We've got an integrator who looks after inspections for one site operator: a long viaduct with a row of wind turbines next to it. They want a quadcopter survey drone that flies the same close-up route every month, and they'll fit it out with their own sensors. It has to hold its line to about 5 cm beside the structure, and the camera must look straight up under the deck as well as straight down. They want 35 minutes of hover with a small 0.3 kg camera, and it must also lift a 1.2 kg sensor package. Their packages already exist: four M4 screws on a 44 mm wide by 60 mm high pattern, an 8-pole M12 plug, 12 V supply.

Take-off is from a maintenance platform, so with the rotors turning it has to stay inside a 1.5 m square. One person carries it up, so keep it under 14 kg ready to fly with the full package. For the road it goes in a case with 1,050 x 430 x 340 mm of room for the aircraft. Propellers may come off, and the battery travels in its own box. Changing the battery on site must need no tools. They fly in showers, so rain mustn't stop the job.

We expect to build about 40 a year. It's an upper-middle product: they pay for reliability and endurance, but not for show, and I don't want money sunk in tooling we can't earn back. We have a normal small-aircraft workshop with machining, sheet work, printing, painting and electronics assembly, and suppliers nearby for castings, mouldings, composites, springs and cut stock. Tell me straight what you can't promise before we've flown one.

## Design

## What the platform, the case and the sensor decide

I count 11.9 kg with the small camera: 11.3 kg by my tally of the pieces, and a guessed 0.6 kg of cables. That makes 12.8 kg with the 1.2 kg package. Three loads size the structure:

- Full throttle: I take 56 N a rotor, or 23 kg in all, a ceiling above the 18 kg or so that the motors' peak torque should give. At 390 mm from the arm's fold, 56 N makes 22 N m.
- A 3 g bump along the body: the pack, estimated at 5.1 kg, pushes with 5.1 x 9.81 x 3 = 150 N. I use 160 N.
- A hand catching the mast: 20 N at its top.

| Choice | Taken | Alternative | Why it loses |
|---|---|---|---|
| Propellers | 560 mm | 457 mm | Lift power rises by 560/457; 30 min becomes about 24 |
| | | 610 mm | Front and rear rotors stand 602 mm apart, so the blades would overlap |
| Arms | Folding | Fixed | 872 mm over the pods; the case has 430 |
| Arm tube | Carbon | Aluminium, same size | Half the stiffness: the bending mode drops from 84 to 59 Hz, next to the hover's 62 |
| Sensor place | Nose | Belly | The body blocks the view up |
| Balance | Sliding battery | Tail weight | About 1 kg of dead load |
| Satellite receiver | On a mast | On the cover | Five times nearer the battery leads; their field is over twenty times stronger |

## Lift and endurance

The rotors stand on an 800 x 602 mm rectangle. The tips clear each other by 42 mm fore and aft, and the body by about 50 mm.

Sixty 21700 cells, six in series and ten in parallel, hold 60 x 3.6 x 5 = 1,080 Wh. Hover should take 1,320 W at 9.5 kg, so 1,320 x (11.9/9.5)^1.5 = 1,850 W here. Using 85% of the charge gives 0.5 h, or 30 minutes; cells of 4.2 Ah would end at 25. A pack of twice the size would add 4 kg of cells and break the mass limit.

Each direct-drive motor would need about 0.8 N m at 9.5 kg, so it needs 0.8 x 11.9/9.5 = 1.0 N m, at 3,700 rpm. The full package raises that to 0.8 x 12.8/9.5 = 1.08 N m, and the mass limit would take 0.8 x 14/9.5 = 1.18. A 10 mm stator is good for only 0.9, so this one is 14 mm long and rated at 1.2. The controllers hold the peak to 1.5 N m, for which arms and fuse are sized. A 280 rpm/V motor draws 44 A at that torque, within its 60 A controller.

## Arms that fold without ringing

The 30 x 26 mm carbon tube sees only 18 MPa at its root, so stiffness sets its size. Its 2 mm wall puts the bending mode at 84 Hz; a 1.5 mm wall would leave 75, close to the 67 Hz of a hover at 14 kg. Its milled knuckle turns on two bronze bushes and a 6 mm shoulder screw between a hinge base and a hinge cap. Their seats are 36 mm apart, so 22 N m becomes 610 N at each. Dowels carry its inward part, 455 N, between cap and base; the rest, from front and rear arm, cancels within each piece. Deck and belly plate tie the two sides together.

A plunger with a 7° taper pin wedges the open arm against its stop. The motor's 1.5 N m reaction puts only 68 N on the pin, at 22 mm radius.

## The battery as balance weight

The full package puts 1.2 kg about 460 mm ahead of centre, where the small camera puts 0.3 kg at about 430. Moving the pack back by (1.2 x 460 - 0.3 x 430)/5.1 = 83 mm restores balance. The index strip has twelve slots at 10 mm steps, from 90 mm back to 20 mm forward. That only just covers it: a package centred much further out can't be balanced fully. The buyer still has to give the packages' centres; the trim must grow to suit. One sprung pin holds the pack. The plug sits on a sliding dock, clamped where the trim wants it, so the pack mates blind.

## Camera and mast

The sensor plate floats on four isolators with the customer's screw pattern. The small camera has two direct motors, ±30° in roll and ±90° in pitch. They are rated at 0.02 and 0.01 N m; the roll imbalance is about 0.002.

The mast stands 427 mm above the floor, too high for the case, so it folds sideways by 75° and locks at both ends. Two bends set its top 85 mm back, because the cap of a straight mast would enter the upward picture 8° behind vertical. A 20 N push on the cap's side twists the tube with 20 x 0.085 = 1.7 N m, which clamp and pins hold: 1.7/0.008 = 213 N a pin, 30 MPa on the clamp's nylon, which breaks near 48.

The hood is cut out round the lens axis, above and below; a whole floor would enter the downward picture at 17°. The lens sees 24° to each side.

## Rain and cables

Rain may enter the body through the deck's air slots. Seven 7 mm drains empty the shells, and the pack is sealed. Foam gaskets close the covers, and a mesh and baffle shield the fan. Camera, gimbal and range finder stand in the open: they need sealed types or housings, and the upward lens a way to shed drops.

Motor leads run inside the arms and pass beside the pivots over a rounded guide. The two battery leads form a rolling loop that follows the dock.

## Forty a year

No piece earns a mould or die.

| Pieces | Material | Process | What it asks of the shape |
|---|---|---|---|
| Deck, belly plate, motor, payload and clamp plates, autopilot tray, index strip | Aluminium 6061-T6 | Laser | Flat; small holes drilled |
| Hinges, knuckles, pod clamps, mast base, latch bridge | Aluminium 6061-T6 | Milling | Corners that take a cutter |
| Mast foot, propeller hubs | Aluminium 6061-T6 | Turning | Round body, few milled features |
| Pivot bushes; latch pin | Phosphor bronze; stainless 303 | Turning | Finished on the diameter |
| Shells, covers, pack cases, cell holders, dock, nose frame, pod caps, leg and antenna mounts | PA12 | Nylon powder printing | Walls of about 2 mm, brass inserts |
| Gimbal arm, camera cradle | Aluminium 5052 | Laser and bend | One bend each |
| Handle; mast tube | Aluminium 6061-T4 rod; tube | Bending | Straight ends for threads and sockets; the tube is cut after bending |
| Legs | Aluminium tube | Sawing | Constant section |
| Battery guides; cell strips; gaskets; autopilot's inertia plate | Acetal; copper; foam; stainless 304 | Laser | Flat |
| Three circuit boards | FR4 | Board assembly, varnish | Flat, with screw holes at the corners |
| Latch spring | Stainless 304 | Coiling | Constant wire |

Motors, propellers, controllers, cells, carbon tubes, plungers, radios, camera and connectors are bought.

## Building and servicing

The hinges go onto the belly plate, then arms, caps, shells, legs, nose frame and dock. The deck closes the body and carries the electronics. Covers, mast and payload follow. The main fuse closes the cell string last, before the pack is cased. The latch is fitted once the pack is in, and the propellers go on last.

To change the pack, pull the latch knob and draw the pack out by its handle. That also cuts all power. It needs up to 670 mm of clear space behind the handle.

## Check against the brief

| Target | Verdict |
|---|---|
| 35 min with 0.3 kg | Missed by my tally, 30 min; to be tested |
| Lift 1.2 kg | Met by my tally, 1.08 of 1.2 N m; to be tested |
| Under 14 kg | To be weighed; 12.8 kg by my tally, with a guess for the cables |
| 1.5 m square | Met: 1,360 x 1,177 mm with the pack fully back |
| Case room | Met: 932 x 391 x 297 mm, propellers and battery out |
| View up and down | Met in level flight: clear up to 25° from the lens axis, see below |
| Sensor screws, plug, 12 V | Screws met, 44 x 60 mm; 12 V up to 1.5 A. Only a right-angle plug fits the 37 mm behind the plate: buyer to confirm both |
| Battery change without tools | Met |
| Showers | Nose open, see above; the rest to be tested |
| 5 cm route | Not met under the viaduct, see below; beside it to be tested |
| 40 a year without costly tooling | Met: jigs only, no moulds or dies |
| Upper-middle cost | Not costed |

The weak spots that I see:

- **Mass.** Hover ends at 30 minutes. For 35 the aircraft must come down to 11.9 x (30/35)^(2/3) = 10.7 kg, so frame and cables must lose 1.2 kg, and where is still to be worked out. If they can't, will the buyer take 30 minutes? Full throttle lifts some 18 kg, only 1.4 times the 12.8 kg with the full package, so flights in gusts have to show what is left for holding the line.
- **Position.** Under the viaduct the satellite receiver loses its sky, and nothing else aboard holds 5 cm. A camera or laser position system has to be added.
- **View.** Cap (120 mm behind the lens, 256 above) and range finder stay out of the picture up to 25° from the axis, so a wider lens than the 48° one would see them. The gimbal ends at 90°: when the body pitches in wind, the picture can lean off vertical by as much. So the pitch range must go past 90° by that tilt, with cap and range finder clear.
- **Vibration.** Full throttle, at 75 to 83 Hz, comes up to the arms' 84 Hz mode, so it is for bursts only. The hinge's give, left out of the 84 Hz, has to be worked in, then the tube stiffened or the controllers' 5,000 rpm limit lowered. At 14 kg even the hover reaches 55 x (14/9.5)^0.5 = 67 Hz, and a tap test has to show the gap. With 1.2 kg on them the isolators work at 13 Hz, not the small camera's 28.
- **Rotor loss.** Four rotors leave no spare. The ground under and beside the whole route must be closed off during flight. Whether the operator can is still to be asked.
- **Packing.** Eight propeller screws come out. Liquid thread lock sets too slowly on site, so they have a nylon locking patch instead, and are renewed after five fittings. With propellers on, the folded length is 1,420 mm.
- **Stance.** Legs splayed by 55° set the feet 256 mm apart sideways; at 36° it would be only 168. A sloping or gusty landing still needs care, and a tilt test has to show how much slope they stand.

The model that follows doesn't have the saving of 1.2 kg yet, nor the position system, the rainproof nose and the wider pitch range. These, the arms' vibration, the open questions to buyer and operator, and the tests hold up its release.

design.py (build123d, millimetres) builds the pieces and their assembly, and ends with product, the parts list, where each made piece names the folder of its shop programs. Its other words: bodies: what moves as one, the first standing still; joins: how the copies of a body hold; joints: a tree, each at 0 in the pose drawn; after: joints that move first; holds_by: the pair that keeps a setting, or hand, or load; stops: copies that meet at the end of a range; springs: their two ends; cables: drawn only; order: each copy with the way it comes from, and how far; show: about six seconds of the product at work; comes_out: pulls right out; yearly: how many are made in a year; spec: the ratings, loads, sizes and flows of such a product; drives: what moves each axis; tools: tool points with their payload; balances: it walks, flies, swims or balances. Part 1 of 4:

FILE: design.py
"""Folding inspection quadcopter. x to starboard, y to the nose, z up; the origin lies on the floor amid the rotors."""
from functools import cache
from math import asin, atan, cos, degrees, hypot, pi, radians, sin, sqrt, tan

from build123d import *


# ---------------------------------------------------------------- sizes
# Holes for fasteners
M2_CLEAR, M3_CLEAR, M4_CLEAR, M5_CLEAR = 2.4, 3.4, 4.5, 5.5
M3_INSERT, M4_INSERT, INSERT_BOSS, CLINCH_HOLE = 4, 5, 8.5, 4.2
PILOT_22, PILOT_29 = 1.7, 2.3  # for tapping screws 2.2 and 2.9
LEAD_IN, COUNTERSINK, DRILL_PAST = 0.3, 7, 2.5
TAP_DRILL = {2: 1.6, 3: 2.5, 4: 3.3, 5: 4.2, 8: 7, 10: 9}
PRINT_PLAY = 0.4  # across a sintered socket, or in a seam between two sintered pieces
PIN_D, PIN_L = 3, 6  # ISO 8752 spring pins, which clock the tubes

DECK_Z, DECK_T = 165, 1.5
DECK_TOP = DECK_Z + DECK_T
DECK_EDGE = [(52, -434), (62, -420), (81, -127), (153, -56), (153, 56), (81, 127), (58, 388), (42, 409)]
LOUVRE_W, LOUVRE_PITCH, LOUVRE_COUNT, LOUVRE_FIRST = 9, 24.5, 13, -124.5  # slots at 45 degrees; the first, drawn on, would cross x = 0 here
LOUVRE_X, LOUVRE_FRONT, LOUVRE_REAR = 35, -143, -402
DRAIN_L, DRAIN_W, DRAIN_PITCH, DRAIN_MID = 14, 5, 28, (87, 94)
LEAD_HOLE, MAIN_HOLES, SIGNAL_HOLE = (88, 10), [(-2, 250), (16, 250)], (-16, 280)  # motor, battery and signal leads pass the deck here
LEAD_HOLE_D, GROMMET, MAIN_GROMMET = 11, (13, 9.5), (10, 6.4)  # a grommet: its hole and its bore
AIR_WINDOWS = [(0, -48, 56, 18), (0, 82, 56, 40)]  # x, y, width, length; cooling air leaves over the battery
FAN_DRAIN = (0, -119, 30, 5)  # what the fan's baffle catches runs off here
BELLY_Z, BELLY_T = 74, 2
KEEL_Z = BELLY_Z + BELLY_T
BELLY_EDGE = [(58, -114), (110, -56), (110, 56), (58, 114)]
BELLY_WINDOWS = [(0, y, 104, 26) for y in (-36, 0, 36)]
KNOB_HOLE = 24

# Fuselage. A station: y, half width at the deck, shoulder (x, z), half width at the chine, half width of the keel
SKIN, CHINE_Z, FLANGE_W, PAD_TOP, BOSS_Z = 2, 82, 8, 81.7, 158.5
WING_Y, WAIST_Y, NOSE_Y, TAIL_Y, FLOOR_Y = 56, 127, 375, -435, 64
WING = (150, (145, 118), 119, 110)
NOSE_STATIONS = [(WING_Y, *WING), (WAIST_Y, 79, (80, 110), 57, 46), (310, 63, (57, 150), 54, 44), (NOSE_Y, 55.5, (55, 158), 54, 44)]
TAIL_STATIONS = [(-WING_Y, *WING), (-WAIST_Y, 79, (78, 105), 58, 46), (-340, 65, (63, 148), 55, 44), (TAIL_Y, 58, (57.5, 158), 55, 44)]
TAIL_RAKE = [(TAIL_Y, 160), (-405, 88), (-368, KEEL_Z)]
NOSE_DECK_SCREWS = [(55, 151), (55, 240), (46, 321)]
TAIL_DECK_SCREWS = [(55, -151), (56, -256), (50, -400)]
WING_DECK_SCREW, WING_BELLY_SCREW = (137, 45), (101, 47)
BELLY_SCREWS = [(66, 76), (16, 104)]
NOSE_FRAMES, TAIL_FRAMES, FRAME_BRIDGE, FRAME_PADS = [151], [-151, -256, -353], 3, (24, 36)  # the pads keep the battery down
BULKHEAD_T, BEAM_T, BEAM_H, DRIVER_HOLE = 4, 3, 26, 8  # two beams under the deck carry the mast
ARM_SLOT_D, SCOOP_D, SCOOP_ENDS, SCOOP_WAY = 33, 17, ((102, 89, 97), (81, 110, 94)), (6, 5, -5)
FUNNEL_ANGLE, FUNNEL_FROM, FUNNEL_TOP, FUNNEL_RIBS, KEY_SILL = 30, -374, 84.4, (100, 140), (20, 84)  # mouth of the battery bay
GUIDE_X, GUIDE_W, GUIDE_T, GUIDE_ENDS, GUIDE_SCREWS = 30, 11, 3, (-345, 231), (-335, -72, 72, 220)
KEEL_DRAIN_D, NOSE_DRAINS, TAIL_DRAINS, LEG_DRAIN_Y = 7, (296, 356), (-203, -282, -346), 7  # rain that comes through the deck runs out of each bay of the keel

# Legs
LEG_Y, LEG_X, LEG_SPLAY, LEG_D, LEG_WALL = 322, 38, 55, 20, 1
LEG_FROM, LEG_LEN, LEG_SOCKET, LEG_SCREW, LEG_PLATE_T, LEG_WEB = 18, 90, 42, (14, 13), 4, (5, 18)
FOOT_D, FOOT_CUFF = 26, 33
FOOT_CENTRE = (KEEL_Z - FOOT_D / 2) / cos(radians(LEG_SPLAY))

# Arms, measured along x from the pivot. The carbon tubes put the first bending mode near 84 Hz, well above the 62 turns a second of the hover
PIVOT_X, PIVOT_Y, ARM_Z, ARM_ANGLE, ARM_LEN = 110, 40, 124, 48, 390
CORNERS = [(-1, 1), (1, 1), (1, -1), (-1, -1)]  # front left, front right, rear right, rear left
ARM_D, ARM_WALL = 30, 2
KNUCKLE_END, SPIGOT_L, SPIGOT_D, SPIGOT_EDGE, KNUCKLE_BORE = 18, 42, 25.8, 0.5, 20
KNUCKLE_PIN_X, POD_PIN_X = 28, -30
MOUTH_FROM, MOUTH_WALL, MOUTH_R = 5, 1, 4  # the round mouth over which the motor leads bend
SECTOR_R, SECTOR_T, SECTOR_EDGE, SECTOR_FILLET = 28, 4.5, 9, 6.5
LOCK_R, LOCK_D, LOCK_BUSH_D, LOCK_SEAT, LOCK_STROKE = 22, 5, 8, 7.98, 5
LOCK_TAPER, LOCK_BIAS, LOCK_RESERVE = 7, 0.4, 1  # the cone bears on one flank of its bush and wedges the open arm on its stop; it has travel left for wear
ARM_PLUNGER, MAST_PLUNGER = (10, 12, 12, 21, 36), (8, 10, 5, 12, 10)  # thread, hexagon, length of the body behind the thread, knob across and long
STOP_PLAY = 0.1  # the stops of mast and folded arms lie so far past the place where the lock pin drops in
LOCK_AT = (PIVOT_X - LOCK_R * sin(radians(ARM_ANGLE + LOCK_BIAS)), PIVOT_Y - LOCK_R * cos(radians(ARM_ANGLE + LOCK_BIAS)))
PIVOT_D, PIVOT_L = 6, 40  # ISO 7379 shoulder screw
BUSH_SEAT, BUSH_D, BUSH_BORE, BUSH_L, BUSH_FLANGE_D, BUSH_FLANGE_T = 9, 9.03, 6.07, 5, 14, 0.9

# Hinge base and cap, one pair a side
JAW_GAP, BASE_T, CAP_T = 32, 8, 5
BASE_TOP, CAP_Z = ARM_Z - JAW_GAP / 2, ARM_Z + JAW_GAP / 2
COLUMN_X, COLUMN_Y, COLUMN_R = (66, PIVOT_X - ARM_D / 2 - STOP_PLAY), (PIVOT_Y + SECTOR_EDGE, 61), 2
COLUMN_SCREWS = [(72.5, 55), (88.5, 55)]
DOWEL_AT, DOWEL_D, DOWEL_L, DOWEL_DEPTH, DOWEL_HOLE = (80.5, 55), 4, 12, 7, 4.03  # the dowels take the arms' bending as shear between base and cap
HINGE_FEET, HINGE_FOOT_D = [(72.5, -55), (100, 0), (72.5, 55)], 11
HINGE_OUTER = [(COLUMN_X[0], COLUMN_Y[1]), (97, COLUMN_Y[1]), (119, 46)]
BASE_EDGE = [(92, 10), (84, 20), (84, COLUMN_Y[0] - 7), (77, COLUMN_Y[0]), (COLUMN_X[0], COLUMN_Y[0]), *HINGE_OUTER, (119, 33), (107, 16)]
CAP_EDGE = [(102, 37), (90, COLUMN_Y[0]), (COLUMN_X[0], COLUMN_Y[0]), *HINGE_OUTER, (119, 33), (112, 22)]
HINGE_FILLET, HINGE_THREAD, PIVOT_BOSS = 6.5, 11, 5
PIVOT_SEAT = PIVOT_L - JAW_GAP - CAP_T

# Motor pods, measured from the motor's axis at the height of the arm's
POD_D, POD_FLOOR, MOUNT_Z, MOUNT_T = 72, -16, 17, 3
MOUNT_TOP = MOUNT_Z + MOUNT_T
CLAMP_FROM, CLAMP_TO, CLAMP_R, CLAMP_LIP, CLAMP_SLIT, CLAMP_FILLET = -42, -15, 18, 2, 1.5, 5.5
CLAMP_BORE, CLAMP_SCREWS, CLAMP_THREAD = 26, [(-37, 14.5), (-23, 14.5)], 6
LUG_W, LUG_Z, LUG_KNEE, LUG_TIP, PINCH_X, PINCH_Z = 14, -35, -25, 6, (-34, -23), -23
MOTOR_PCD, MOTOR_LEAD_X, MOTOR_DRAIN, POD_SCREW, POD_WALL = 30, 12, 6, (10, 26), 1.6
POD_VENT, POD_VENT_PITCH, POD_VENTS = (14, 2.5), 40, 7
ARM_TUBE_L = ARM_LEN + CLAMP_TO - CLAMP_LIP - KNUCKLE_END
MOTOR_D, MOTOR_H, CAN_Z, STATOR_D, STATOR_Z, SLOTS, POLES = 60, 31, (2.5, 20), 52, (6, 20), 24, 28
HUB_NECK_D, HUB_D, HUB_NECK_H, HUB_H, PROP_PILOT, PROP_SCREW_X = 24, 36, 3, 6, 4, 6
PLATE_D, PLATE_REACH, PLATE_TIP, PLATE_T = 30, 32, 14, 2
PROP_D, PROP_PITCH, PROP_T = 560, 183, 5
BLADE = [(75, 47, 0.11), (110, 54, 0.09), (160, 48, 0.08), (210, 37, 0.08), (255, 24, 0.08), (PROP_D / 2, 10, 0.1)]  # radius, chord, thickness / chord
PROP_SENSE = [-1, 1, -1, 1]  # 1 turns anticlockwise from above
PROP_ANGLE = [65, 20, 110, 55]

# Covers. Their gaskets keep out rain that runs over deck and covers; a mesh and a baffle take the spray out of the fan's air, and the boards are varnished
COVER_TOP, COVER_WALL = 228, 2
GASKET_W, GASKET_T, GASKET_GAP, JOINT_T, JOINT_GAP = 3, 2, 1.35, 3, 2  # closed-cell foam, squeezed by a third
COVER_Z = DECK_TOP + GASKET_GAP
FAN_Y, COVER_FRONT, ROOF_Y, FAN_EAVE = -137, 138, 87, 219
COVER_BASE = [(25.5, FAN_Y), (52, -114), (118, -48), (118, 48), (52, 114), (50, COVER_FRONT)]
COVER_ROOF = [(23.5, FAN_Y), (38, -ROOF_Y), (91, -34), (91, 34), (38, ROOF_Y), (27, COVER_FRONT)]
HOOD_ROWS = [(COVER_FRONT, 50, 36, 203), (332, 28, 21, 185), (341, 22, 17, 177)]  # nose cover: y, half widths below and above, top
COVER_TABS, NOSE_TABS, TAB_D, TAB_T = [(124.5, -24), (124.5, 24)], [(51, 185), (40, 288)], 8, 3
FAN_Z, FAN_SIZE, FAN_T, FAN_HOLES, FAN_OPENING, FAN_BOSS, FAN_RING_T = 195, 40, 10, 32, 36, 23, 1.5  # 40 mm fan frame
FILTER_T, BAFFLE_SIZE, BAFFLE_GAP, BAFFLE_T = 1, 44, 10, 1.5
STUB_Z, STUB_X, STUB_D, STUB_L, STUB_PAD, SMA_D = 197, 112, 10, 46, 99, 6.35  # SMA, 1/4-36
ROSE_D, ROSE_T, ROSE_Z, BUTTON_ALONG, BUTTON_Z = 28, 3, 191, 0.85, 183

MAST_Y, MAST_PIVOT_Z, MAST_D, MAST_WALL, MAST_TUBE_Z, MAST_FOLD = 358, 195, 16, 1, (230, 392), 75
MAST_FOOT_D, MAST_FOOT_Z, MAST_FLAT, MAST_BORE, MAST_SPIGOT_D, MAST_RINGS = 22, (179, 212), 10, 6, 15.9, (184, 190, 200, 206)
MAST_RING = (1.5, 0.5)  # width and depth of the grooves
MAST_BACK, MAST_BENDS, MAST_BEND_R = 85, (287, 347), 48  # two bends set the mast's top back, out of the camera's view
MAST_FLANGE, MAST_FLANGE_T, MAST_SCREWS = (42, 343, 393), 6.5, [(14, 347), (14, 388)]
POST_X, POST_T, POST_TOP, MAST_PIN_D, MAST_LUG = (-14, 11), 9.3, 207, 5, (7, 4)
POST_Y = MAST_Y + MAST_FLAT
MAST_LOCK_R, MAST_NOTCH_W, MAST_NOTCH_DEPTH = 11.5, 6, 4.5  # a plunger in the post locks the mast upright, and folded above the propellers
MAST_LOCK_AT = (-MAST_LOCK_R * sin(radians(MAST_FOLD / 2)), MAST_PIVOT_Z - MAST_LOCK_R * cos(radians(MAST_FOLD / 2)))
FOOT_PIN_Z, TUBE_PIN_Z, NECK_PIN_R = 221, (237, 380), 12.5  # the pins keep the compass's heading
SLEEVE_D, SLEEVE_TOP, SLEEVE_SCREW, SLEEVE_LUG = 21, 260, (13, 250), 16
CAP_R, CAP_RIM, CAP_TOP_R, CAP_TOP, CAP_WALL, CAP_SCREW_R = 56, 406, 39, 427, 1.6, 42
NECK_Z, NECK_D, DISH_Z, DISH_R = (374, 396), (22, 36), 403, 52
GNSS_D, GNSS_H, GNSS_Z, GNSS_SCREW_X = 56, 12, 408, 24

# Nose payload
PAYLOAD_Y, PAYLOAD_T, PAYLOAD_W, PAYLOAD_Z, PAYLOAD_CORNER = 412, 4, 64, (85, 214), 5
PAYLOAD_FACE = PAYLOAD_Y + PAYLOAD_T
PAYLOAD_SCREWS = [(x, z) for z in (96, 156) for x in (-22, 22)]
FRAME_ROOT_W, FRAME_FRONT, HARNESS_Z = 92, 409, 156
ISOLATOR_D, ISOLATOR_L = 10, 10  # the plate floats on four, at 28 Hz with the small camera
ISOLATOR_Y = PAYLOAD_Y - ISOLATOR_L
SOCKET_AT, SOCKET_D, ELBOW_AT, ELBOW_L = (-14, 122), 12, 23, 36  # M12 connector of IEC 61076-2-101
CHEEK_T, CHEEK_FRONT, CHEEK_TOP, CHEEK_SCREWS = 3, 445, 194, [(-16, 198), (16, 198), (-26, 114), (26, 114)]
GIMBAL_Z, ROLL_D, ROLL_L, ROLL_PCD, PITCH_D, PITCH_L, PITCH_PCD, GIMBAL_BORE = 135, 28, 12, 16, 22, 11, 12, 5
GIMBAL_T, GIMBAL_BEND, GIMBAL_W, PITCH_REACH, GIMBAL_SIDE = 1.5, 1.5, 22, 21, 19.5
PITCH_Y = PAYLOAD_FACE + ROLL_L + PITCH_REACH
CAMERA_SIZE, CAMERA_X, CAMERA_BACK, CAMERA_SCREW_Z = 19, -5, 9, 6
LENS_REACH, VIEW_ANGLE, VIEW_L = 15, 25, 60  # from the pitch axis to the lens, and the cone that the hood leaves free above and below it
RANGER_Z, RANGER_SCREW_X, DRIVER_Z, DRIVER_SCREW_X = 100, 13, 177, 20

# Battery: 6S10P of 21700 power cells, 50 Ah
PACK_W, PACK_H, PACK_Z, PACK_R, PACK_WALL, PACK_PLAY = 100, 73, 85, 4, 2, 0.7
PACK_REAR, PACK_SEAM, CAP_SEAM, PACK_FRONT, PACK_MID = -462, -100, 183, 215, PACK_Z + PACK_H / 2
LAP_L, LAP_WALL, PACK_NOSE, CAP_END_T, VENT_D, VENT_Z = 10, 0.9, (5, 9), 3, 4, 140  # the laps are filled with sealant; the nose tapers 5 in 9
KEY_X, KEY_H, KEY_L = (12, 16), 3.3, 60
TRIM, PACK_STOP, PACK_STOP_T, PACK_STOP_AT = (-90, 20), 22, 6, (37, 100)  # the trim sets the balance, from the small camera to the full payload
SERIES, PACK_FULL, PEAK_AMPS = 6, 25.2, 180
CELL_D, CELL_L, CELL_CAP_D, CELL_PITCH, ROW_PITCH, CELL_COLUMNS = 21.4, 70.2, 9, 22.7, 22.6, 10
RING_D, RING_BORE, RING_T = 20.5, 11.5, 0.3
MODULE_Y, MODULE_L, HOLDER_T, HOLDER_LIP, HOLDER_FLANGE, HOLDER_LUG, LUG_H, PACK_SCREW_X = (-206, 68), 230, 5, 1.5, 3, 90, 4, 42
STRIP_W, STRIP_T, BRIDGE_T, STRIP_L, TAIL_W = 15, 0.5, 0.3, 222, 12
FUSE_Y, FUSE_HOLES, FUSE_BLADE, FUSE_BODY, CARRIER_SIZE = sum(MODULE_Y) / 2, 30, (12, 41, 0.8), (12, 16, 8), (10, 18)  # MIDI fuse, ISO 8820-5 SF30
TAP_FUSE, TAP_Y = (2.6, 6.1, 2.6), -90
THERMISTOR_AT, THERMISTOR_SIZE = (-200, 115), (5, 25, 0.5)
END_FACE, END_T, END_SKIRT, END_SCREW_Y, END_DEPTH = -460, 3, 8, -414, 80
HANDLE_D, HANDLE_X, HANDLE_REACH, HANDLE_R, HANDLE_THREAD = 10, 36, 41, 25, 12
MONITOR_SIZE, MONITOR_Y, MONITOR_Z, MONITOR_HOLE = (60, 48), -410, 96, (26, 20)
PLUG_Z, PLUG_POLES, POLE_D, PLUG_DEPTH, PLUG_SCREW_X = 106, 30, 8, 12, 28.5
PLUG_BODY, PLUG_FLANGE, SIGNAL_BLOCK, SOCKET_SEAT = (48, 18, 22), (66, 22, 2.5), (14, 10, 8), 9
LATCH_Y, INDEX_PITCH, INDEX_T, INDEX_W, INDEX_SLOT = -345, 10, 3, 14, (7, 4.3)
INDEX_ENDS, INDEX_SCREW_Y, INDEX_PEG_Y, INDEX_PEG_D, INDEX_RAMP = (-385, -235), -378, -242, 4, 20
LATCH_FEET, LATCH_WHEELS, LATCH_FOOT_T, LATCH_BAR, LATCH_BAR_T = (55, -364), (52, -337), 3.5, (42, -371, -347), 9.5
LATCH_EDGE = [(64, -371), (66, -329), (42, -329), (36, -342), (14, -342), (9, -332)]
TURRET_D, TURRET_H, TURRET_BORE, TURRET_ROOF, STEM_HOLE, LATCH_STROKE, LATCH_THREAD = 14, 13.5, 7.1, 2, 3.2, 3.5, 7.5
LATCH_TIP_Z, LATCH_COLLAR_Z, LATCH_COLLAR_D, LATCH_D = 158.3, (161.5, 169.5), 7, 4
SPRING_WIRE, SPRING_D, SPRING_COILS, SPRING_FREE = 0.5, 6, 4, 13
SPRING_FITTED = DECK_TOP + TURRET_H - TURRET_ROOF - LATCH_COLLAR_Z[1]
WHEEL_D, WHEEL_POST = 28, 8

# Dock, measured along y from the pack's front. It holds the plug that the pack slides onto, and is clamped where the trim wants the pack
TRACK_W, TRACK_TOP, DOCK_RUNNER = 20, 80, (3, 1.6)
DOCK_W, DOCK_Y, DOCK_WALL, DOCK_PLATE, DOCK_TOP, DOCK_GUSSET, DOCK_SCREW_Y = 70, (5.5, 50), 4, (85.5, 88), 119, 2.5, 30

# Avionics under the covers
BOARD_T, BOARD_CORNER, POWER_T, POWER_SIZE, STACK_HOLE, STANDOFF_H, SPACER_H = 1.6, 3, 2, 92, 40, 25, 14
POWER_Z = DECK_Z + STANDOFF_H
TRAY_Z, TRAY_T, DAMPER_H = POWER_Z + POWER_T + SPACER_H, 1.5, 8
INERTIA_Z, INERTIA_T, WASHER_T = TRAY_Z + TRAY_T + DAMPER_H, 1, 0.5  # board and steel plate swing on their dampers at 28 Hz, under half the rotors' speed
PILOT_Z, PILOT_SIZE, PILOT_HOLE = INERTIA_Z + INERTIA_T + WASHER_T, (84, 60), (37, 25)
ESC_SIZE, ESC_AT, ESC_SCREW = (44, 28, 21), (39, 21), (25.5, 10)  # both ears lie outboard, so that a controller slides out from under the power board
MODEM_SIZE, MODEM_AT, MODEM_SCREW = (56, 30, 9), (-17, 188), 31.5
ENCODER_SIZE, ENCODER_AT, ENCODER_SCREW = (44, 24, 10), (16, 212), 25.5
SENSOR_SIZE, SENSOR_AT, SENSOR_SCREW, SENSOR_BORE, MAIN_RUN = (10, 20, 27), (16, 168), 11, 8, 185
RECEIVER_SIZE, RECEIVER_AT, RECEIVER_SCREW, EAR_T = (44, 24, 9), (0, -88), 25.5, 2

X, Y, Z = Vector(1, 0, 0), Vector(0, 1, 0), Vector(0, 0, 1)
STANDING = (Align.CENTER, Align.CENTER, Align.MIN)
CUT = Mode.SUBTRACT


# ---------------------------------------------------------------- features
def both(points):
    """Points on the starboard side, and their mirror images."""
    return [(side * x, *rest) for x, *rest in points for side in (-1, 1)]


def four(x, y):
    return [(sx * x, sy * y) for sx, sy in CORNERS]


def about_y(half):
    """A closed outline from its starboard half."""
    return [*half, *[(-x, y) for x, y in reversed(half)]]


def about_x(half):
    return [*half, *[(x, -y) for x, y in reversed(half)]]


def ring_of(d, count, start=0):
    return [(d / 2 * cos(radians(start + 360 * k / count)), d / 2 * sin(radians(start + 360 * k / count))) for k in range(count)]


def polygon(points, plane=Plane.XY, inset=0):
    with BuildSketch(plane) as sketch:
        with BuildLine():
            Polyline(*points, close=True)
        make_face()
        if inset:
            offset(amount=-inset, kind=Kind.INTERSECTION)
    return sketch.sketch


def across(y):
    """The plane across the fuselage at y, with x and z as its axes."""
    return Plane.XZ.offset(-y)


def level(z):
    return Plane.XY.offset(z)


def rods(points, way, d, length, mode=Mode.ADD):
    """Round bosses, or with CUT holes, from each point along way."""
    with Locations(*[Plane(p, z_dir=way) for p in points]):
        Cylinder(d / 2, length, align=STANDING, mode=mode)


def holes(points, z, d, depth):
    """Holes down from z; a negative depth goes up."""
    rods([(x, y, z) for x, y in points], -Z if depth > 0 else Z, d, abs(depth), CUT)


def lead_ins(points, way, d):
    """Chamfers at the mouths of bores that run from each point along way."""
    with Locations(*[Plane(p, z_dir=way) for p in points]):
        Cone(d / 2 + LEAD_IN, d / 2 - LEAD_IN, 2 * LEAD_IN, align=STANDING, mode=CUT)


def bosses(points, z, d, height):
    rods([(x, y, z) for x, y in points], Z, d, height)


def block(xs, ys, zs, mode=Mode.ADD):
    with Locations(tuple(sum(span) / 2 for span in (xs, ys, zs))):
        Box(*(abs(b - a) for a, b in (xs, ys, zs)), mode=mode)


def turned(profile, mode=Mode.ADD):
    """A body of revolution about z from (radius, z) points."""
    revolve(polygon(profile, Plane.XZ), Axis.Z, mode=mode)


def windows(rows, radius=6):
    for x, y, width, length in rows:
        with Locations((x, y)):
            RectangleRounded(width, length, radius, mode=CUT)


def circles(points, d, mode=CUT):
    with Locations(*points):
        Circle(d / 2, mode=mode)


def tube(d, wall, length):
    with BuildPart() as part:
        Cylinder(d / 2, length, align=STANDING)
        Cylinder(d / 2 - wall, length, align=STANDING, mode=CUT)
    return part.part


# ---------------------------------------------------------------- places
def seat(at, up=Z):
    return Location(Plane(at, z_dir=up))


def seats(points, z, up=Z):
    return [seat((x, y, z), up) for x, y in points]


ARMS = [Location((sx * PIVOT_X, sy * PIVOT_Y, ARM_Z), (0, 0, sy * (90 - sx * ARM_ANGLE))) for sx, sy in CORNERS]
PODS = [arm * Pos(ARM_LEN, 0, 0) for arm in ARMS]
MOTORS = [pod * Pos(0, 0, MOUNT_TOP) for pod in PODS]
HUBS = [motor * Location((0, 0, MOTOR_H), (0, 0, angle)) for motor, angle in zip(MOTORS, PROP_ANGLE)]
SIDES = [Rot(0, 0, 180), Rot(0, 0, 0)]  # port, starboard
LEGS = [Location((sx * LEG_X, sy * LEG_Y, KEEL_Z), (0, 180 - sx * LEG_SPLAY, 0)) for sx, sy in CORNERS]
DECK_SCREWS = both([*NOSE_DECK_SCREWS, *TAIL_DECK_SCREWS]) + four(*WING_DECK_SCREW)
COLUMN_HOLES = [p for x, y in COLUMN_SCREWS for p in four(x, y)]
UNIT_SCREWS = [
    *[p for x, y in about_x([ESC_SCREW]) for p in four(ESC_AT[0] + x, ESC_AT[1] + y)],
    *[(x, y + end * dy) for (x, y), dy in ((MODEM_AT, MODEM_SCREW), (ENCODER_AT, ENCODER_SCREW), (SENSOR_AT, SENSOR_SCREW)) for end in (-1, 1)],
    *[(RECEIVER_AT[0] + dx, RECEIVER_AT[1]) for dx in (-RECEIVER_SCREW, RECEIVER_SCREW)],
]
CLINCH_NUTS = both([*COVER_TABS, *NOSE_TABS]) + UNIT_SCREWS
BELLY_HOLES = [p for x, y in BELLY_SCREWS for p in four(x, y)] + four(*WING_BELLY_SCREW)
INDEX_HOLES = [LATCH_Y - trim for trim in range(TRIM[0], TRIM[1] + 1, INDEX_PITCH)]
CELL_COLUMN_Y = [(k - (CELL_COLUMNS - 1) / 2) * CELL_PITCH for k in range(CELL_COLUMNS)]
PACK_SCREWS = both([(PACK_SCREW_X, y) for y in (END_SCREW_Y, *[middle + dy for middle in MODULE_Y for dy in (-HOLDER_LUG, HOLDER_LUG)])])
FAN_SCREWS = [(x, FAN_Z + z) for x, z in four(FAN_HOLES / 2, FAN_HOLES / 2)]


def top_bosses(end):
    """Inserts under the deck in the nose (1) or tail (-1) shell."""
    return both([*NOSE_DECK_SCREWS, MAST_SCREWS[0]] if end > 0 else [*TAIL_DECK_SCREWS, LATCH_FEET, LATCH_WHEELS])


def keel_bosses(end):
    """Inserts that open downward, for belly plate and leg mount."""
    return both([(x, end * y) for x, y in BELLY_SCREWS]) + leg_screws(end)


def leg_screws(end):
    return [(x, end * LEG_Y + y) for x, y in four(*LEG_SCREW)]


def keel_drains(end):
    """One in each closed bay; the bay over the leg mount drains through the mount, beside its web."""
    return [(0, y) for y in (*(NOSE_DRAINS if end > 0 else TAIL_DRAINS), end * LEG_Y + LEG_DRAIN_Y)]


def guide_bosses(end):
    return both([(GUIDE_X, y) for y in GUIDE_SCREWS if y * end > 0])


def cover_facet(a, b, along, z):
    """The plane of the cover's wall between two corners of its outline, at a share of the way along it and a height."""
    rise = (z - COVER_Z) / (COVER_TOP - COVER_Z)
    foot, top = ([Vector(*outline[k], height) for k in (a, b)] for outline, height in ((COVER_BASE, COVER_Z), (COVER_ROOF, COVER_TOP)))
    start, end = (f + (t - f) * rise for f, t in zip(foot, top))
    return Plane(start + (end - start) * along, x_dir=end - start, z_dir=(foot[1] - foot[0]).cross(top[0] - foot[0]))


ROSE = cover_facet(2, 3, 0.5, ROSE_Z)
BUTTON_TWIN = cover_facet(1, 2, 1 - BUTTON_ALONG, BUTTON_Z)
BUTTON_WALL = COVER_WALL * 1.1 * hypot(BUTTON_TWIN.z_dir.X, BUTTON_TWIN.z_dir.Y)
BUTTON = Plane(BUTTON_TWIN.origin - X * 2 * BUTTON_TWIN.origin.X, z_dir=BUTTON_TWIN.z_dir - X * 2 * BUTTON_TWIN.z_dir.X)


# ---------------------------------------------------------------- fuselage
def louvres():
    """Both ends of each slanted slot in the tail deck."""
    ends = []
    for k in range(LOUVRE_COUNT):
        y = LOUVRE_FIRST - k * LOUVRE_PITCH
        left, right = max(-LOUVRE_X, LOUVRE_REAR - y), min(LOUVRE_X, LOUVRE_FRONT - y)
        ends.append(((left, y + left), (right, y + right)))
    return ends


def make_deck():
    with BuildPart() as part:
        with BuildSketch():
            add(polygon(about_y(DECK_EDGE)))
            fillet(vertices(), 3)
            for (x0, y0), (x1, y1) in louvres():
                with Locations(((x0 + x1) / 2, (y0 + y1) / 2)):
                    SlotCenterToCenter(hypot(x1 - x0, y1 - y0), LOUVRE_W, rotation=45, mode=CUT)
            for (sx, sy), middle in zip(CORNERS, four(*DRAIN_MID)):
                with Locations(Location(middle, -45 * sx * sy)):
                    with GridLocations(DRAIN_PITCH, 0, 4, 1):
                        SlotOverall(DRAIN_L, DRAIN_W, mode=CUT)
            windows(AIR_WINDOWS)
            windows([FAN_DRAIN], 2)
            circles([*four(*LEAD_HOLE), SIGNAL_HOLE], GROMMET[0])
            circles(MAIN_HOLES, MAIN_GROMMET[0])
            circles([(0, MAST_Y)], LEAD_HOLE_D)
            circles(four(PIVOT_X, PIVOT_Y), LEAD_HOLE_D)  # the pivot screws come out here
            circles(DECK_SCREWS + both([LATCH_FEET, LATCH_WHEELS, *MAST_SCREWS]), M3_CLEAR)
            circles(COLUMN_HOLES, M4_CLEAR)
            circles(CLINCH_NUTS + four(STACK_HOLE, STACK_HOLE), CLINCH_HOLE)
        extrude(amount=DECK_T)
    return part.part


def make_belly_plate():
    with BuildPart() as part:
        with BuildSketch():
            add(polygon(about_y(BELLY_EDGE)))
            fillet(vertices(), 3)
            windows(BELLY_WINDOWS)
            circles(four(*LOCK_AT), KNOB_HOLE)
            circles(BELLY_HOLES, M3_CLEAR)
            circles(both(HINGE_FEET), M4_CLEAR)
        extrude(amount=BELLY_T)
    return part.part


def hull(stations, wall=0):
    """The fuselage through its stations; with a wall, the room inside it, open at the top."""
    with BuildPart() as part:
        sections = []
        for y, top, (shoulder, shoulder_z), chine, keel in stations:
            side = wall * (1.5 if abs(y) == WING_Y else 1.2 if abs(y) == WAIST_Y else 1)  # slanted walls keep their thickness
            half = [(keel - side / 3, KEEL_Z + wall), (chine - side, CHINE_Z + wall / 2), (shoulder - side, shoulder_z), (top - side, DECK_Z)]
            sections.append(polygon(about_y(half), across(y)))
        loft(sections, ruled=True)
    return part.part


def top_flange(stations):
    """The rim that the deck lies on."""
    extrude(polygon(about_y([(top - 1, y) for y, top, *_ in stations]), level(DECK_Z - SKIN)), SKIN, dir=Z)
    extrude(polygon(about_y([(top - FLANGE_W, y) for y, top, *_ in stations]), level(DECK_Z - SKIN)), SKIN, dir=Z, mode=CUT)


@cache
def arm_sweep(sx, sy):
    """The room that one arm passes through as it folds."""
    reach, pivot = 90, Vector(sx * PIVOT_X, sy * PIVOT_Y, ARM_Z)
    ways = [Vector(sx * sin(radians(a)), sy * cos(radians(a))) for a in (0, ARM_ANGLE)]
    with BuildPart() as part:
        with BuildSketch(Plane(pivot, x_dir=ways[0], z_dir=ways[0].cross(Z))) as side:
            Rectangle(reach, ARM_SLOT_D, align=(Align.MIN, Align.CENTER))
        revolve(side.sketch, Axis(pivot, Z * -sx * sy), ARM_ANGLE)
        for way in ways:
            rods([pivot], way, ARM_SLOT_D - 0.2, reach)
    return part.part


def mast_beam(y, mode=Mode.ADD):
    block((-PACK_W, PACK_W), (y - BEAM_T / 2, y + BEAM_T / 2), (DECK_Z - BEAM_H, DECK_Z), mode)


def funnel(frame):
    """Ramps behind the rearmost frame lead the pack in. The sill between them stops the key of a pack that is upside down."""
    rear, front, slope, wide = frame - SKIN / 2, frame + SKIN / 2, tan(radians(FUNNEL_ANGLE)), PACK_W / 2 + PACK_PLAY
    below = [(FUNNEL_FROM, KEEL_Z), (FUNNEL_FROM, KEEL_Z + SKIN), (rear, FUNNEL_TOP), (front, FUNNEL_TOP), (front, KEEL_Z)]
    above = [(frame - SKIN, BOSS_Z), (frame - SKIN, DECK_Z), (frame - SKIN - (DECK_Z - BOSS_Z) / slope, DECK_Z)]
    for side in (-1, 1):
        for outline in (below, above):
            extrude(polygon(outline, Plane.YZ.offset(side * GUIDE_X)), GUIDE_W / 2, both=True)
        for z in FUNNEL_RIBS:
            extrude(polygon([(side * wide, rear), (side * (wide + 15), rear), (side * (wide + 15), rear - 15 / slope)], level(z)), SKIN, both=True)
    block((-KEY_SILL[0], KEY_SILL[0]), (rear - SKIN, front + SKIN), (KEEL_Z, KEY_SILL[1]))


def dock_track():
    """The rib that the dock straddles, and the two stops of the pack beside it."""
    free, stop = GUIDE_X - GUIDE_W / 2, PACK_FRONT + PACK_STOP
    ends = (PACK_FRONT + TRIM[0] + DOCK_Y[0], stop + DOCK_Y[1])
    block((-free, free), ends, (KEEL_Z, PAD_TOP), CUT)
    block((-TRACK_W / 2, TRACK_W / 2), ends, (KEEL_Z, TRACK_TOP))
    for side in (-1, 1):
        block((side * PACK_STOP_AT[0], side * PACK_W), (stop, stop + PACK_STOP_T), (KEEL_Z, PACK_STOP_AT[1]))


def shell(end, stations, frames):
    """A tub with its frames, flange and bosses, and the slots of two arms."""
    outside = hull(stations)
    with BuildPart() as fittings:
        top_flange(stations)
        for y in frames:
            block((-PIVOT_X, PIVOT_X), (y - SKIN / 2, y + SKIN / 2), (KEEL_Z, DECK_Z))
            block((-PACK_W / 2 - PACK_PLAY, PACK_W / 2 + PACK_PLAY), (y - SKIN, y + SKIN), (PAD_TOP, DECK_Z - FRAME_BRIDGE), CUT)
            for side in (-1, 1):
                block([side * x for x in FRAME_PADS], (y - SKIN, y + SKIN), (BOSS_Z, DECK_Z))
        for x, y in top_bosses(end):
            block((x, 2 * x), (y - SKIN, y + SKIN), (BOSS_Z, DECK_Z))
        bosses(top_bosses(end), BOSS_Z, INSERT_BOSS, DECK_Z - BOSS_Z)
        bosses(keel_bosses(end) + guide_bosses(end), KEEL_Z, INSERT_BOSS, PAD_TOP - KEEL_Z)
        for dy in (-LEG_SCREW[1], LEG_SCREW[1]):
            block((-PIVOT_X, PIVOT_X), (end * LEG_Y + dy - SKIN, end * LEG_Y + dy + SKIN), (KEEL_Z, PAD_TOP))
        if end > 0:
            block((-PACK_W, PACK_W), (NOSE_Y - BULKHEAD_T, NOSE_Y), (KEEL_Z, DECK_Z))  # bulkhead
            dock_track()
            mast_beam(MAST_SCREWS[0][1])
        else:
            funnel(frames[-1])
    with BuildPart() as room:
        add(hull(stations, SKIN))
        add(fittings.part, mode=CUT)
    with BuildPart() as part:
        add(outside)
        add(room.part, mode=CUT)
        block((-100, 100), (0, end * FLOOR_Y), (KEEL_Z, KEEL_Z + 2 * SKIN), CUT)  # room for the hinge feet
        for side in (-1, 1):
            add(arm_sweep(side, end), mode=CUT)
            block((side * (PIVOT_X + ARM_D), side * 2 * PIVOT_X), (0, end * WAIST_Y), (ARM_Z - ARM_D / 2 - 0.5, ARM_Z + ARM_D / 2 + 0.5), CUT)  # the slot is open to the seam
            a, b, way = (Vector(side * x, end * y, z) for x, y, z in (*SCOOP_ENDS, SCOOP_WAY))
            with BuildSketch(Plane((a + b) / 2, x_dir=b - a, z_dir=(b - a).cross(way).cross(b - a))):
                SlotCenterToCenter((b - a).length, SCOOP_D)
            extrude(amount=6, both=True, mode=CUT)
        holes(top_bosses(end), DECK_Z, M3_INSERT, DECK_Z - BOSS_Z)
        holes(keel_bosses(end), PAD_TOP, M3_INSERT, PAD_TOP - KEEL_Z)
        holes(guide_bosses(end), PAD_TOP, M3_INSERT, PAD_TOP - KEEL_Z)
        holes(keel_drains(end), KEEL_Z, KEEL_DRAIN_D, -SKIN)
    return part.part


def make_nose_shell():
    with BuildPart() as part:
        add(shell(1, NOSE_STATIONS, NOSE_FRAMES))
        with BuildSketch(level(KEEL_Z)):
            with Locations((0, PACK_FRONT + DOCK_SCREW_Y + (TRIM[0] + PACK_STOP) / 2)):
                SlotOverall(PACK_STOP - TRIM[0] + 3, M3_CLEAR, rotation=90)  # for the dock's screw
        extrude(amount=TRACK_TOP - KEEL_Z, mode=CUT)
        rods([(x, NOSE_Y, z) for x, z in PAYLOAD_SCREWS], -Y, M4_CLEAR, BULKHEAD_T, CUT)
        rods([(x, MAST_SCREWS[0][1] - INSERT_BOSS / 2, z) for x, z in PAYLOAD_SCREWS[2:]], Y, DRIVER_HOLE, INSERT_BOSS, CUT)
        rods([(SOCKET_AT[0], NOSE_Y, SOCKET_AT[1])], -Y, SOCKET_D + PRINT_PLAY, BULKHEAD_T, CUT)
    return part.part


def make_tail_shell():
    with BuildPart() as part:
        add(shell(-1, TAIL_STATIONS, TAIL_FRAMES))
        extrude(polygon([*TAIL_RAKE, (TAIL_RAKE[-1][0], BELLY_Z), (TAIL_Y - 5, BELLY_Z), (TAIL_Y - 5, TAIL_RAKE[0][1])], Plane.YZ), PACK_W, both=True, mode=CUT)
    return part.part


def make_wing_panel():
    stations, half = [(-WING_Y, *WING), (WING_Y, *WING)], WING_Y - PRINT_PLAY
    tops, feet = ([(x, -y), (x, y)] for x, y in (WING_DECK_SCREW, WING_BELLY_SCREW))
    with BuildPart() as fittings:
        top_flange(stations)
        for (x, y), z, height in [*[(p, BOSS_Z, DECK_Z - BOSS_Z) for p in tops], *[(p, KEEL_Z, PAD_TOP - KEEL_Z) for p in feet]]:
            block((x, x + 20), (y - INSERT_BOSS / 2, y + INSERT_BOSS / 2), (z, z + height))
            bosses([(x, y)], z, INSERT_BOSS, height)
    with BuildPart() as room:
        add(hull(stations, SKIN))
        block((-WING[3] + SKIN, WING[3] - SKIN), (-WING_Y, WING_Y), (KEEL_Z, CHINE_Z))
        add(fittings.part, mode=CUT)
    with BuildPart() as part:
        add(hull(stations))
        add(room.part, mode=CUT)
        block((0, 2 * PIVOT_X), (-half, half), (KEEL_Z, DECK_Z), Mode.INTERSECT)
        for end in (-1, 1):
            add(arm_sweep(1, end), mode=CUT)
        holes(tops, DECK_Z, M3_INSERT, DECK_Z - BOSS_Z)
        holes(feet, PAD_TOP, M3_INSERT, PAD_TOP - KEEL_Z)
    return part.part


def make_battery_guide():
    with BuildPart() as part:
        with BuildSketch():
            with Locations((0, sum(GUIDE_ENDS) / 2)):
                RectangleRounded(GUIDE_W, GUIDE_ENDS[1] - GUIDE_ENDS[0], 3)
        extrude(amount=GUIDE_T)
        with Locations(*[(0, y, GUIDE_T) for y in GUIDE_SCREWS]):
            CounterSinkHole(M3_CLEAR / 2, COUNTERSINK / 2, GUIDE_T, 90)
    return part.part


def make_dock():
    """The origin is on the floor under the pack's front."""
    (rear, front), (low, high), half, track = DOCK_Y, DOCK_PLATE, DOCK_W / 2, (TRACK_W + PRINT_PLAY) / 2
    screws = both([(PLUG_SCREW_X, rear, PLUG_Z)])
    with BuildPart() as part:
        block((-half, half), DOCK_Y, DOCK_PLATE)
        block((-track - DOCK_RUNNER[0], track + DOCK_RUNNER[0]), DOCK_Y, (TRACK_TOP - DOCK_RUNNER[1], low))
        block((-track, track), DOCK_Y, (KEEL_Z, TRACK_TOP), CUT)
        block((-half, half), (rear, rear + DOCK_WALL), (high, DOCK_TOP))
        for side in (-1, 1):
            extrude(polygon([(rear, high), (front, high), (rear + DOCK_WALL, DOCK_TOP), (rear, DOCK_TOP)], Plane.YZ.offset(side * (half - DOCK_GUSSET / 2))), DOCK_GUSSET / 2, both=True)
        rods(screws, Y, INSERT_BOSS, 9)
        rods(screws, Y, PILOT_29, 9, CUT)
        plug_window(rear, rear + 9, PLUG_Z)
        holes([(0, DOCK_SCREW_Y)], high, M3_INSERT, 4)
        holes([(0, DOCK_SCREW_Y)], high, M3_CLEAR, high - TRACK_TOP)
    return part.part


def plug_window(rear, front, z):
    wide, high = ((size + PRINT_PLAY) / 2 for size in PLUG_BODY[:2])
    block((-wide, wide), (rear, front), (z - high, z + high), CUT)


def make_leg_mount():
    with BuildPart() as part:
        with BuildSketch():
            RectangleRounded(2 * LEG_X + 10, 2 * LEG_SCREW[1] + 12, 6)
        extrude(amount=-LEG_PLATE_T)
        ways = {side: Vector(side * sin(radians(LEG_SPLAY)), 0, -cos(radians(LEG_SPLAY))) for side in (-1, 1)}
        for side, way in ways.items():
            rods([X * side * LEG_X - way * 10], way, LEG_D + 5, LEG_SOCKET + 10)
        extrude(polygon(about_y([(LEG_X + 2, -1), (LEG_X + 8, -22), (LEG_SCREW[0], -LEG_WEB[1])]), Plane.XZ), LEG_WEB[0] / 2, both=True)
        split(bisect_by=Plane.XY, keep=Keep.BOTTOM)
        for side, way in ways.items():
            rods([X * side * LEG_X + way * LEG_FROM], way, LEG_D + PRINT_PLAY, LEG_LEN, CUT)
        holes(four(*LEG_SCREW), 0, M3_CLEAR, LEG_PLATE_T)
        holes([(0, LEG_DRAIN_Y)], 0, KEEL_DRAIN_D, LEG_PLATE_T)
    return part.part


def make_leg():
    return tube(LEG_D, LEG_WALL, LEG_LEN)


# ---------------------------------------------------------------- arm folds
def column_sketch(z):
    with BuildSketch(level(z)) as sketch:
        with Locations(*[(sum(COLUMN_X) / 2, end * sum(COLUMN_Y) / 2) for end in (-1, 1)]):
            RectangleRounded(COLUMN_X[1] - COLUMN_X[0], COLUMN_Y[1] - COLUMN_Y[0], COLUMN_R)
    return sketch.sketch


def hinge_outline(edge):
    """A hinge plate from its front half: the corners at the columns are tight, the others take the cutter."""
    with BuildSketch() as sketch:
        add(polygon(about_x(edge)))
        fillet([v for v in vertices() if v.X > COLUMN_X[0] + 1], HINGE_FILLET)
        fillet([v for v in vertices() if v.X < COLUMN_X[0] + 1], COLUMN_R)
    return sketch.sketch


def make_hinge_base():
    """Its columns carry the cap and stop the arms, open and folded. z = 0 is the face under the knuckles."""
    pivots, screws = about_x([(PIVOT_X, PIVOT_Y)]), about_x(COLUMN_SCREWS)
    with BuildPart() as part:
        extrude(hinge_outline(BASE_EDGE), BASE_T, dir=-Z)
        extrude(column_sketch(0), JAW_GAP)
        bosses(HINGE_FEET, KEEL_Z - BASE_TOP, HINGE_FOOT_D, BASE_TOP - BASE_T - KEEL_Z)
        bosses(pivots, -BASE_T - PIVOT_BOSS, HINGE_FOOT_D, PIVOT_BOSS)
        holes(about_x([DOWEL_AT]), JAW_GAP, DOWEL_D, DOWEL_DEPTH + 1.5)
        holes(pivots, 0, PIVOT_D, PIVOT_SEAT)
        lead_ins([(x, y, 0) for x, y in pivots], -Z, PIVOT_D)
        holes(pivots, 0, 5, BASE_T + PIVOT_BOSS)
        holes(about_x([LOCK_AT]), 0, ARM_PLUNGER[0], BASE_T)  # M10 x 1 for the plungers
        for d, depth in ((4, HINGE_THREAD), (TAP_DRILL[4], HINGE_THREAD + DRILL_PAST)):
            holes(screws, JAW_GAP, d, depth)
            holes(HINGE_FEET, KEEL_Z - BASE_TOP, d, -depth)
    return part.part


def make_hinge_cap():
    with BuildPart() as part:
        extrude(hinge_outline(CAP_EDGE), CAP_T, dir=Z)
        extrude(column_sketch(CAP_T), DECK_Z - CAP_Z - CAP_T)
        holes(about_x([(PIVOT_X, PIVOT_Y)]), CAP_T, PIVOT_D, CAP_T)
        lead_ins([(PIVOT_X, y, CAP_T) for y in (-PIVOT_Y, PIVOT_Y)], -Z, PIVOT_D)
        holes(about_x(COLUMN_SCREWS), 0, M4_CLEAR, CAP_Z - DECK_Z)
        holes(about_x([DOWEL_AT]), 0, DOWEL_HOLE, CAP_Z - DECK_Z)
    return part.part


def sector_outline():
    """The knuckle's lowest layer. A slanted edge stops against the column when the arm is open."""
    half, slant = ARM_D / 2, Vector(cos(radians(ARM_ANGLE)), sin(radians(ARM_ANGLE)))
    root = ((SECTOR_EDGE - half * slant.Y) / slant.X, half)
    tip = slant * SECTOR_EDGE + Vector(-slant.Y, slant.X) * sqrt(SECTOR_R**2 - SECTOR_EDGE**2)
    with BuildSketch() as sketch:
        with BuildLine():
            Polyline((tip.X, tip.Y), root, (KNUCKLE_END, half), (KNUCKLE_END, -half), (root[0], -half), (tip.X, -tip.Y))
            ThreePointArc((tip.X, -tip.Y), (-SECTOR_R, 0), (tip.X, tip.Y))
        make_face()
        fillet([v for v in vertices() if abs(v.X - root[0]) < 0.01], SECTOR_FILLET)
    return sketch.sketch


LOCK_HOLES = [(-LOCK_R * cos(radians(a)), LOCK_R * sin(radians(a))) for a in (-ARM_ANGLE, 0, ARM_ANGLE)]


def make_arm_knuckle():
    half = ARM_D / 2
    with BuildPart() as part:
        extrude(Pos(0, 0, -half) * sector_outline(), SECTOR_T, dir=Z)
        bosses([(0, 0)], -half, ARM_D, ARM_D)
        block((0, KNUCKLE_END), (-half, half), (-half, half))
        rods([(KNUCKLE_END, 0, 0)], X, SPIGOT_D, SPIGOT_L)
        chamfer(faces().sort_by(Axis.X)[-1].edges(), SPIGOT_EDGE)
        rods([(-half, 0, 0)], X, KNUCKLE_BORE, half + KNUCKLE_END + SPIGOT_L, CUT)
        holes([(0, 0)], half, BUSH_SEAT, ARM_D)
        for up in (Z, -Z):
            lead_ins([up * half], -up, BUSH_SEAT)
        holes(LOCK_HOLES, -half, LOCK_SEAT, -SECTOR_T)
        holes([(KNUCKLE_PIN_X, 0)], half, PIN_D, half)
    return part.part


def make_lead_guide():
    """It lines the back of the knuckle's bore. Its axis is z, and its flat side, which lies over the sector, faces -x."""
    outer, back = (KNUCKLE_BORE - PRINT_PLAY) / 2, ARM_D / 2
    inner = outer - MOUTH_WALL
    with BuildPart() as part:
        with BuildSketch(Plane.XZ):
            add(polygon([(inner, MOUTH_FROM), (outer, MOUTH_FROM), (outer, back), (inner + MOUTH_R + 1, back), (inner + MOUTH_R + 1, back + MOUTH_R), (inner, back + MOUTH_R)]))
            fillet(vertices().sort_by_distance((inner, back + MOUTH_R))[0], MOUTH_R)
        revolve(axis=Axis.Z)
        split(bisect_by=Plane.YZ.offset(SECTOR_T - ARM_D / 2 + 0.3), keep=Keep.TOP)
    return part.part


def make_pivot_bush():
    with BuildPart() as part:
        turned([(BUSH_BORE / 2, BUSH_FLANGE_T), (BUSH_FLANGE_D / 2, BUSH_FLANGE_T), (BUSH_FLANGE_D / 2, 0), (BUSH_D / 2, 0),
                (BUSH_D / 2, LEAD_IN - BUSH_L), (BUSH_D / 2 - LEAD_IN, -BUSH_L), (BUSH_BORE / 2, -BUSH_L)])
    return part.part


def pinned_tube(d, wall, length, places):
    """A tube with holes for spring pins in its +x side."""
    with BuildPart() as part:
        add(tube(d, wall, length))
        rods([(0, 0, z) for z in places], X, PIN_D, d, CUT)
    return part.part


def make_arm_tube():
    return pinned_tube(ARM_D, ARM_WALL, ARM_TUBE_L, [x - KNUCKLE_END for x in (KNUCKLE_PIN_X, ARM_LEN + POD_PIN_X)])

# ---------------------------------------------------------------- motor pods
def clamp_section():
    """The tube clamp with its lug, seen along the arm."""
    with BuildSketch() as sketch:
        Circle(CLAMP_R)
        split(bisect_by=Plane.XZ)
        Rectangle(2 * CLAMP_R, MOUNT_Z, align=(Align.CENTER, Align.MIN))
        Rectangle(LUG_W, -LUG_Z, align=(Align.CENTER, Align.MAX))
        fillet([v for v in vertices() if abs(abs(v.X) - LUG_W / 2) < 0.01 and v.Y > LUG_Z + 1], CLAMP_FILLET)
    return sketch.sketch


LUG_MID = (CLAMP_FROM + CLAMP_TO) / 2
LUG_EDGE = [(CLAMP_FROM, LUG_KNEE), (LUG_MID - LUG_TIP / 2, LUG_Z), (LUG_MID + LUG_TIP / 2, LUG_Z), (CLAMP_TO, LUG_KNEE)]


def make_pod_clamp():
    length = CLAMP_TO - CLAMP_FROM
    with BuildPart() as part:
        extrude(Plane.YZ.offset(CLAMP_FROM) * clamp_section(), length, dir=X)
        extrude(polygon([*LUG_EDGE, (CLAMP_TO, MOUNT_Z), (CLAMP_FROM, MOUNT_Z)], Plane.XZ), POD_D, both=True, mode=Mode.INTERSECT)
        rods([(CLAMP_FROM, 0, 0)], X, ARM_D, length - CLAMP_LIP, CUT)
        rods([(CLAMP_FROM, 0, 0)], X, CLAMP_BORE, length, CUT)
        lead_ins([(CLAMP_FROM, 0, 0)], X, ARM_D)
        block((CLAMP_FROM, CLAMP_TO), (-CLAMP_SLIT / 2, CLAMP_SLIT / 2), (LUG_Z, 0), CUT)
        rods([(x, 0, PINCH_Z) for x in PINCH_X], Y, M3_CLEAR, LUG_W / 2, CUT)
        rods([(x, 0, PINCH_Z) for x in PINCH_X], -Y, 3, LUG_W / 2, CUT)
        holes(about_x(CLAMP_SCREWS), MOUNT_Z, 3, CLAMP_THREAD)
        holes(about_x(CLAMP_SCREWS), MOUNT_Z, TAP_DRILL[3], CLAMP_THREAD + 2)
        holes([(POD_PIN_X, 0)], MOUNT_Z, PIN_D, MOUNT_Z)
    return part.part


def make_motor_plate():
    with BuildPart() as part:
        with BuildSketch():
            Circle(POD_D / 2)
            Rectangle(-CLAMP_FROM, 2 * CLAMP_R, align=(Align.MAX, Align.CENTER))
            fillet([v for v in vertices() if CLAMP_FROM + 1 < v.X < 0], CLAMP_FILLET)
            circles([(MOTOR_LEAD_X, 0)], LEAD_HOLE_D)
            circles([(0, 0)], MOTOR_DRAIN)
            circles(ring_of(MOTOR_PCD, 4, 45), M4_CLEAR)
            circles(about_x(CLAMP_SCREWS), M3_CLEAR)
            circles(about_x([POD_SCREW]), 3)
        extrude(amount=MOUNT_T)
    return part.part


def make_pod_cap():
    wells, height = about_x([POD_SCREW]), MOUNT_Z - POD_FLOOR
    with BuildPart() as room:
        bosses([(0, 0)], POD_FLOOR + POD_WALL, POD_D - 2 * POD_WALL, height)
        fillet(edges().sort_by(Axis.Z)[0], 8 - POD_WALL)
        holes(wells, MOUNT_Z + POD_WALL, 10, height)
    with BuildPart() as part:
        bosses([(0, 0)], POD_FLOOR, POD_D, height)
        fillet(edges().sort_by(Axis.Z)[0], 8)
        add(room.part, mode=CUT)
        block((-POD_D, CLAMP_TO + 0.3), (-CLAMP_R - 0.3, CLAMP_R + 0.3), (POD_FLOOR, MOUNT_Z), CUT)
        holes(wells, MOUNT_Z - 2, 7, height)
        holes(wells, MOUNT_Z, M3_CLEAR, 2)
        holes([(8, 0)], POD_FLOOR, 3, -POD_WALL)  # drain
        for k in range(POD_VENTS):
            with BuildSketch(Plane.YZ.rotated((0, 0, (k - (POD_VENTS - 1) / 2) * POD_VENT_PITCH)).offset(POD_D / 2)):
                SlotOverall(*POD_VENT)
            extrude(amount=-POD_WALL - 1, mode=CUT)
    return part.part


def make_propeller_hub():
    with BuildPart() as part:
        turned([(PROP_PILOT / 2, 0), (HUB_NECK_D / 2, 0), (HUB_NECK_D / 2, HUB_NECK_H), (HUB_D / 2, HUB_NECK_H), (HUB_D / 2, HUB_H - 0.5), (HUB_D / 2 - 0.5, HUB_H), (PROP_PILOT / 2, HUB_H)])
        holes(both([(PROP_SCREW_X, 0)]), HUB_H, M3_CLEAR, HUB_H)
    return part.part


def hub_outline(reach):
    """A disc drawn out into two round-ended wings along the blades."""
    big, small = PLATE_D / 2, PLATE_TIP / 2
    centre = reach - small
    lean = asin((big - small) / centre)
    root, tip = (big * sin(lean), big * cos(lean)), (centre + small * sin(lean), small * cos(lean))
    with BuildSketch() as sketch:
        with BuildLine():
            for s in (-1, 1):
                ThreePointArc((-root[0], s * root[1]), (0, s * big), (root[0], s * root[1]))
                ThreePointArc((s * tip[0], tip[1]), (s * reach, 0), (s * tip[0], -tip[1]))
            for sx, sy in CORNERS:
                Line((sx * root[0], sy * root[1]), (sx * tip[0], sy * tip[1]))
        make_face()
        circles(both([(PROP_SCREW_X, 0)]), M3_CLEAR)
        circles([(0, 0)], PROP_PILOT + 0.2)
    return sketch.sketch


def make_clamp_plate():
    with BuildPart() as part:
        extrude(hub_outline(PLATE_REACH), PLATE_T, dir=Z)
    return part.part


# ---------------------------------------------------------------- covers
def cover_body(wall=0):
    """The faceted cover, or the room in it."""
    with BuildPart() as part:
        loft([polygon(about_y(outline), level(z), wall * 1.1) for outline, z in ((COVER_BASE, COVER_Z), (COVER_ROOF, COVER_TOP))], ruled=True)
        roof = [(FAN_Y, FAN_EAVE), (-ROOF_Y, COVER_TOP), (ROOF_Y, COVER_TOP), (COVER_FRONT, HOOD_ROWS[0][3])]
        extrude(polygon([(FAN_Y, COVER_TOP + 5), *[(y, z - wall) for y, z in roof], (COVER_FRONT, COVER_TOP + 5)], Plane.YZ), 2 * PIVOT_X, both=True, mode=CUT)
    return part.part


def nose_section(row, wall=0):
    y, below, above, top = row
    return polygon(about_y([(below - wall, COVER_Z), (above - wall, top - wall)]), across(y))


def tabs(points):
    """Screw tabs that stand on the deck and so set the gasket's squeeze."""
    for x, y in points:
        block((x, x * 0.8), (y - TAB_D / 2, y + TAB_D / 2), (COVER_Z, COVER_Z + TAB_T))
    bosses(points, DECK_TOP, TAB_D, GASKET_GAP + TAB_T)
    holes(points, COVER_Z + TAB_T, M3_CLEAR, GASKET_GAP + TAB_T)


def make_cover():
    with BuildPart() as room:
        add(cover_body(COVER_WALL))
        for side in (-1, 1):
            rods([(side * STUB_PAD, 0, STUB_Z)], X * side, 14, 12, CUT)
    with BuildPart() as part:
        add(cover_body())
        tabs(both(COVER_TABS))
        add(room.part, mode=CUT)
        extrude(nose_section(HOOD_ROWS[0], 2 * COVER_WALL), 2 * COVER_WALL, dir=-Y, mode=CUT)  # way to the nose cover
        with BuildSketch(across(FAN_Y)):
            with Locations((0, FAN_Z)):
                Circle(FAN_OPENING / 2)
                Circle(FAN_BOSS / 2, mode=CUT)
                for angle in (45, 135):
                    Rectangle(FAN_SIZE, 1.2, rotation=angle, mode=CUT)
            circles(FAN_SCREWS, M3_CLEAR, Mode.ADD)
        extrude(amount=-2 * COVER_WALL, mode=CUT)
        rods([(-STUB_X, 0, STUB_Z)], X, SMA_D + 0.25, 2 * STUB_X, CUT)
        rods([BUTTON.origin], -BUTTON.z_dir, 6.3, 2 * COVER_WALL, CUT)
    return part.part


def make_nose_cover():
    rear, *rest = HOOD_ROWS
    with BuildPart() as part:
        loft([nose_section(row) for row in ((rear[0] + JOINT_GAP, *rear[1:]), *rest)], ruled=True)
        tabs(both(NOSE_TABS))
        loft([nose_section(row, COVER_WALL) for row in (rear, rest[0], (rest[1][0] - COVER_WALL, *rest[1][1:]))], ruled=True, mode=CUT)
    return part.part


def make_cover_gasket():
    edge = about_y([*COVER_BASE, *[(below, y) for y, below, *_ in HOOD_ROWS[1:]]])
    with BuildPart() as part:
        with BuildSketch():
            add(polygon(edge))
            add(polygon(edge, inset=GASKET_W), mode=CUT)
        extrude(amount=GASKET_T)
    return part.part
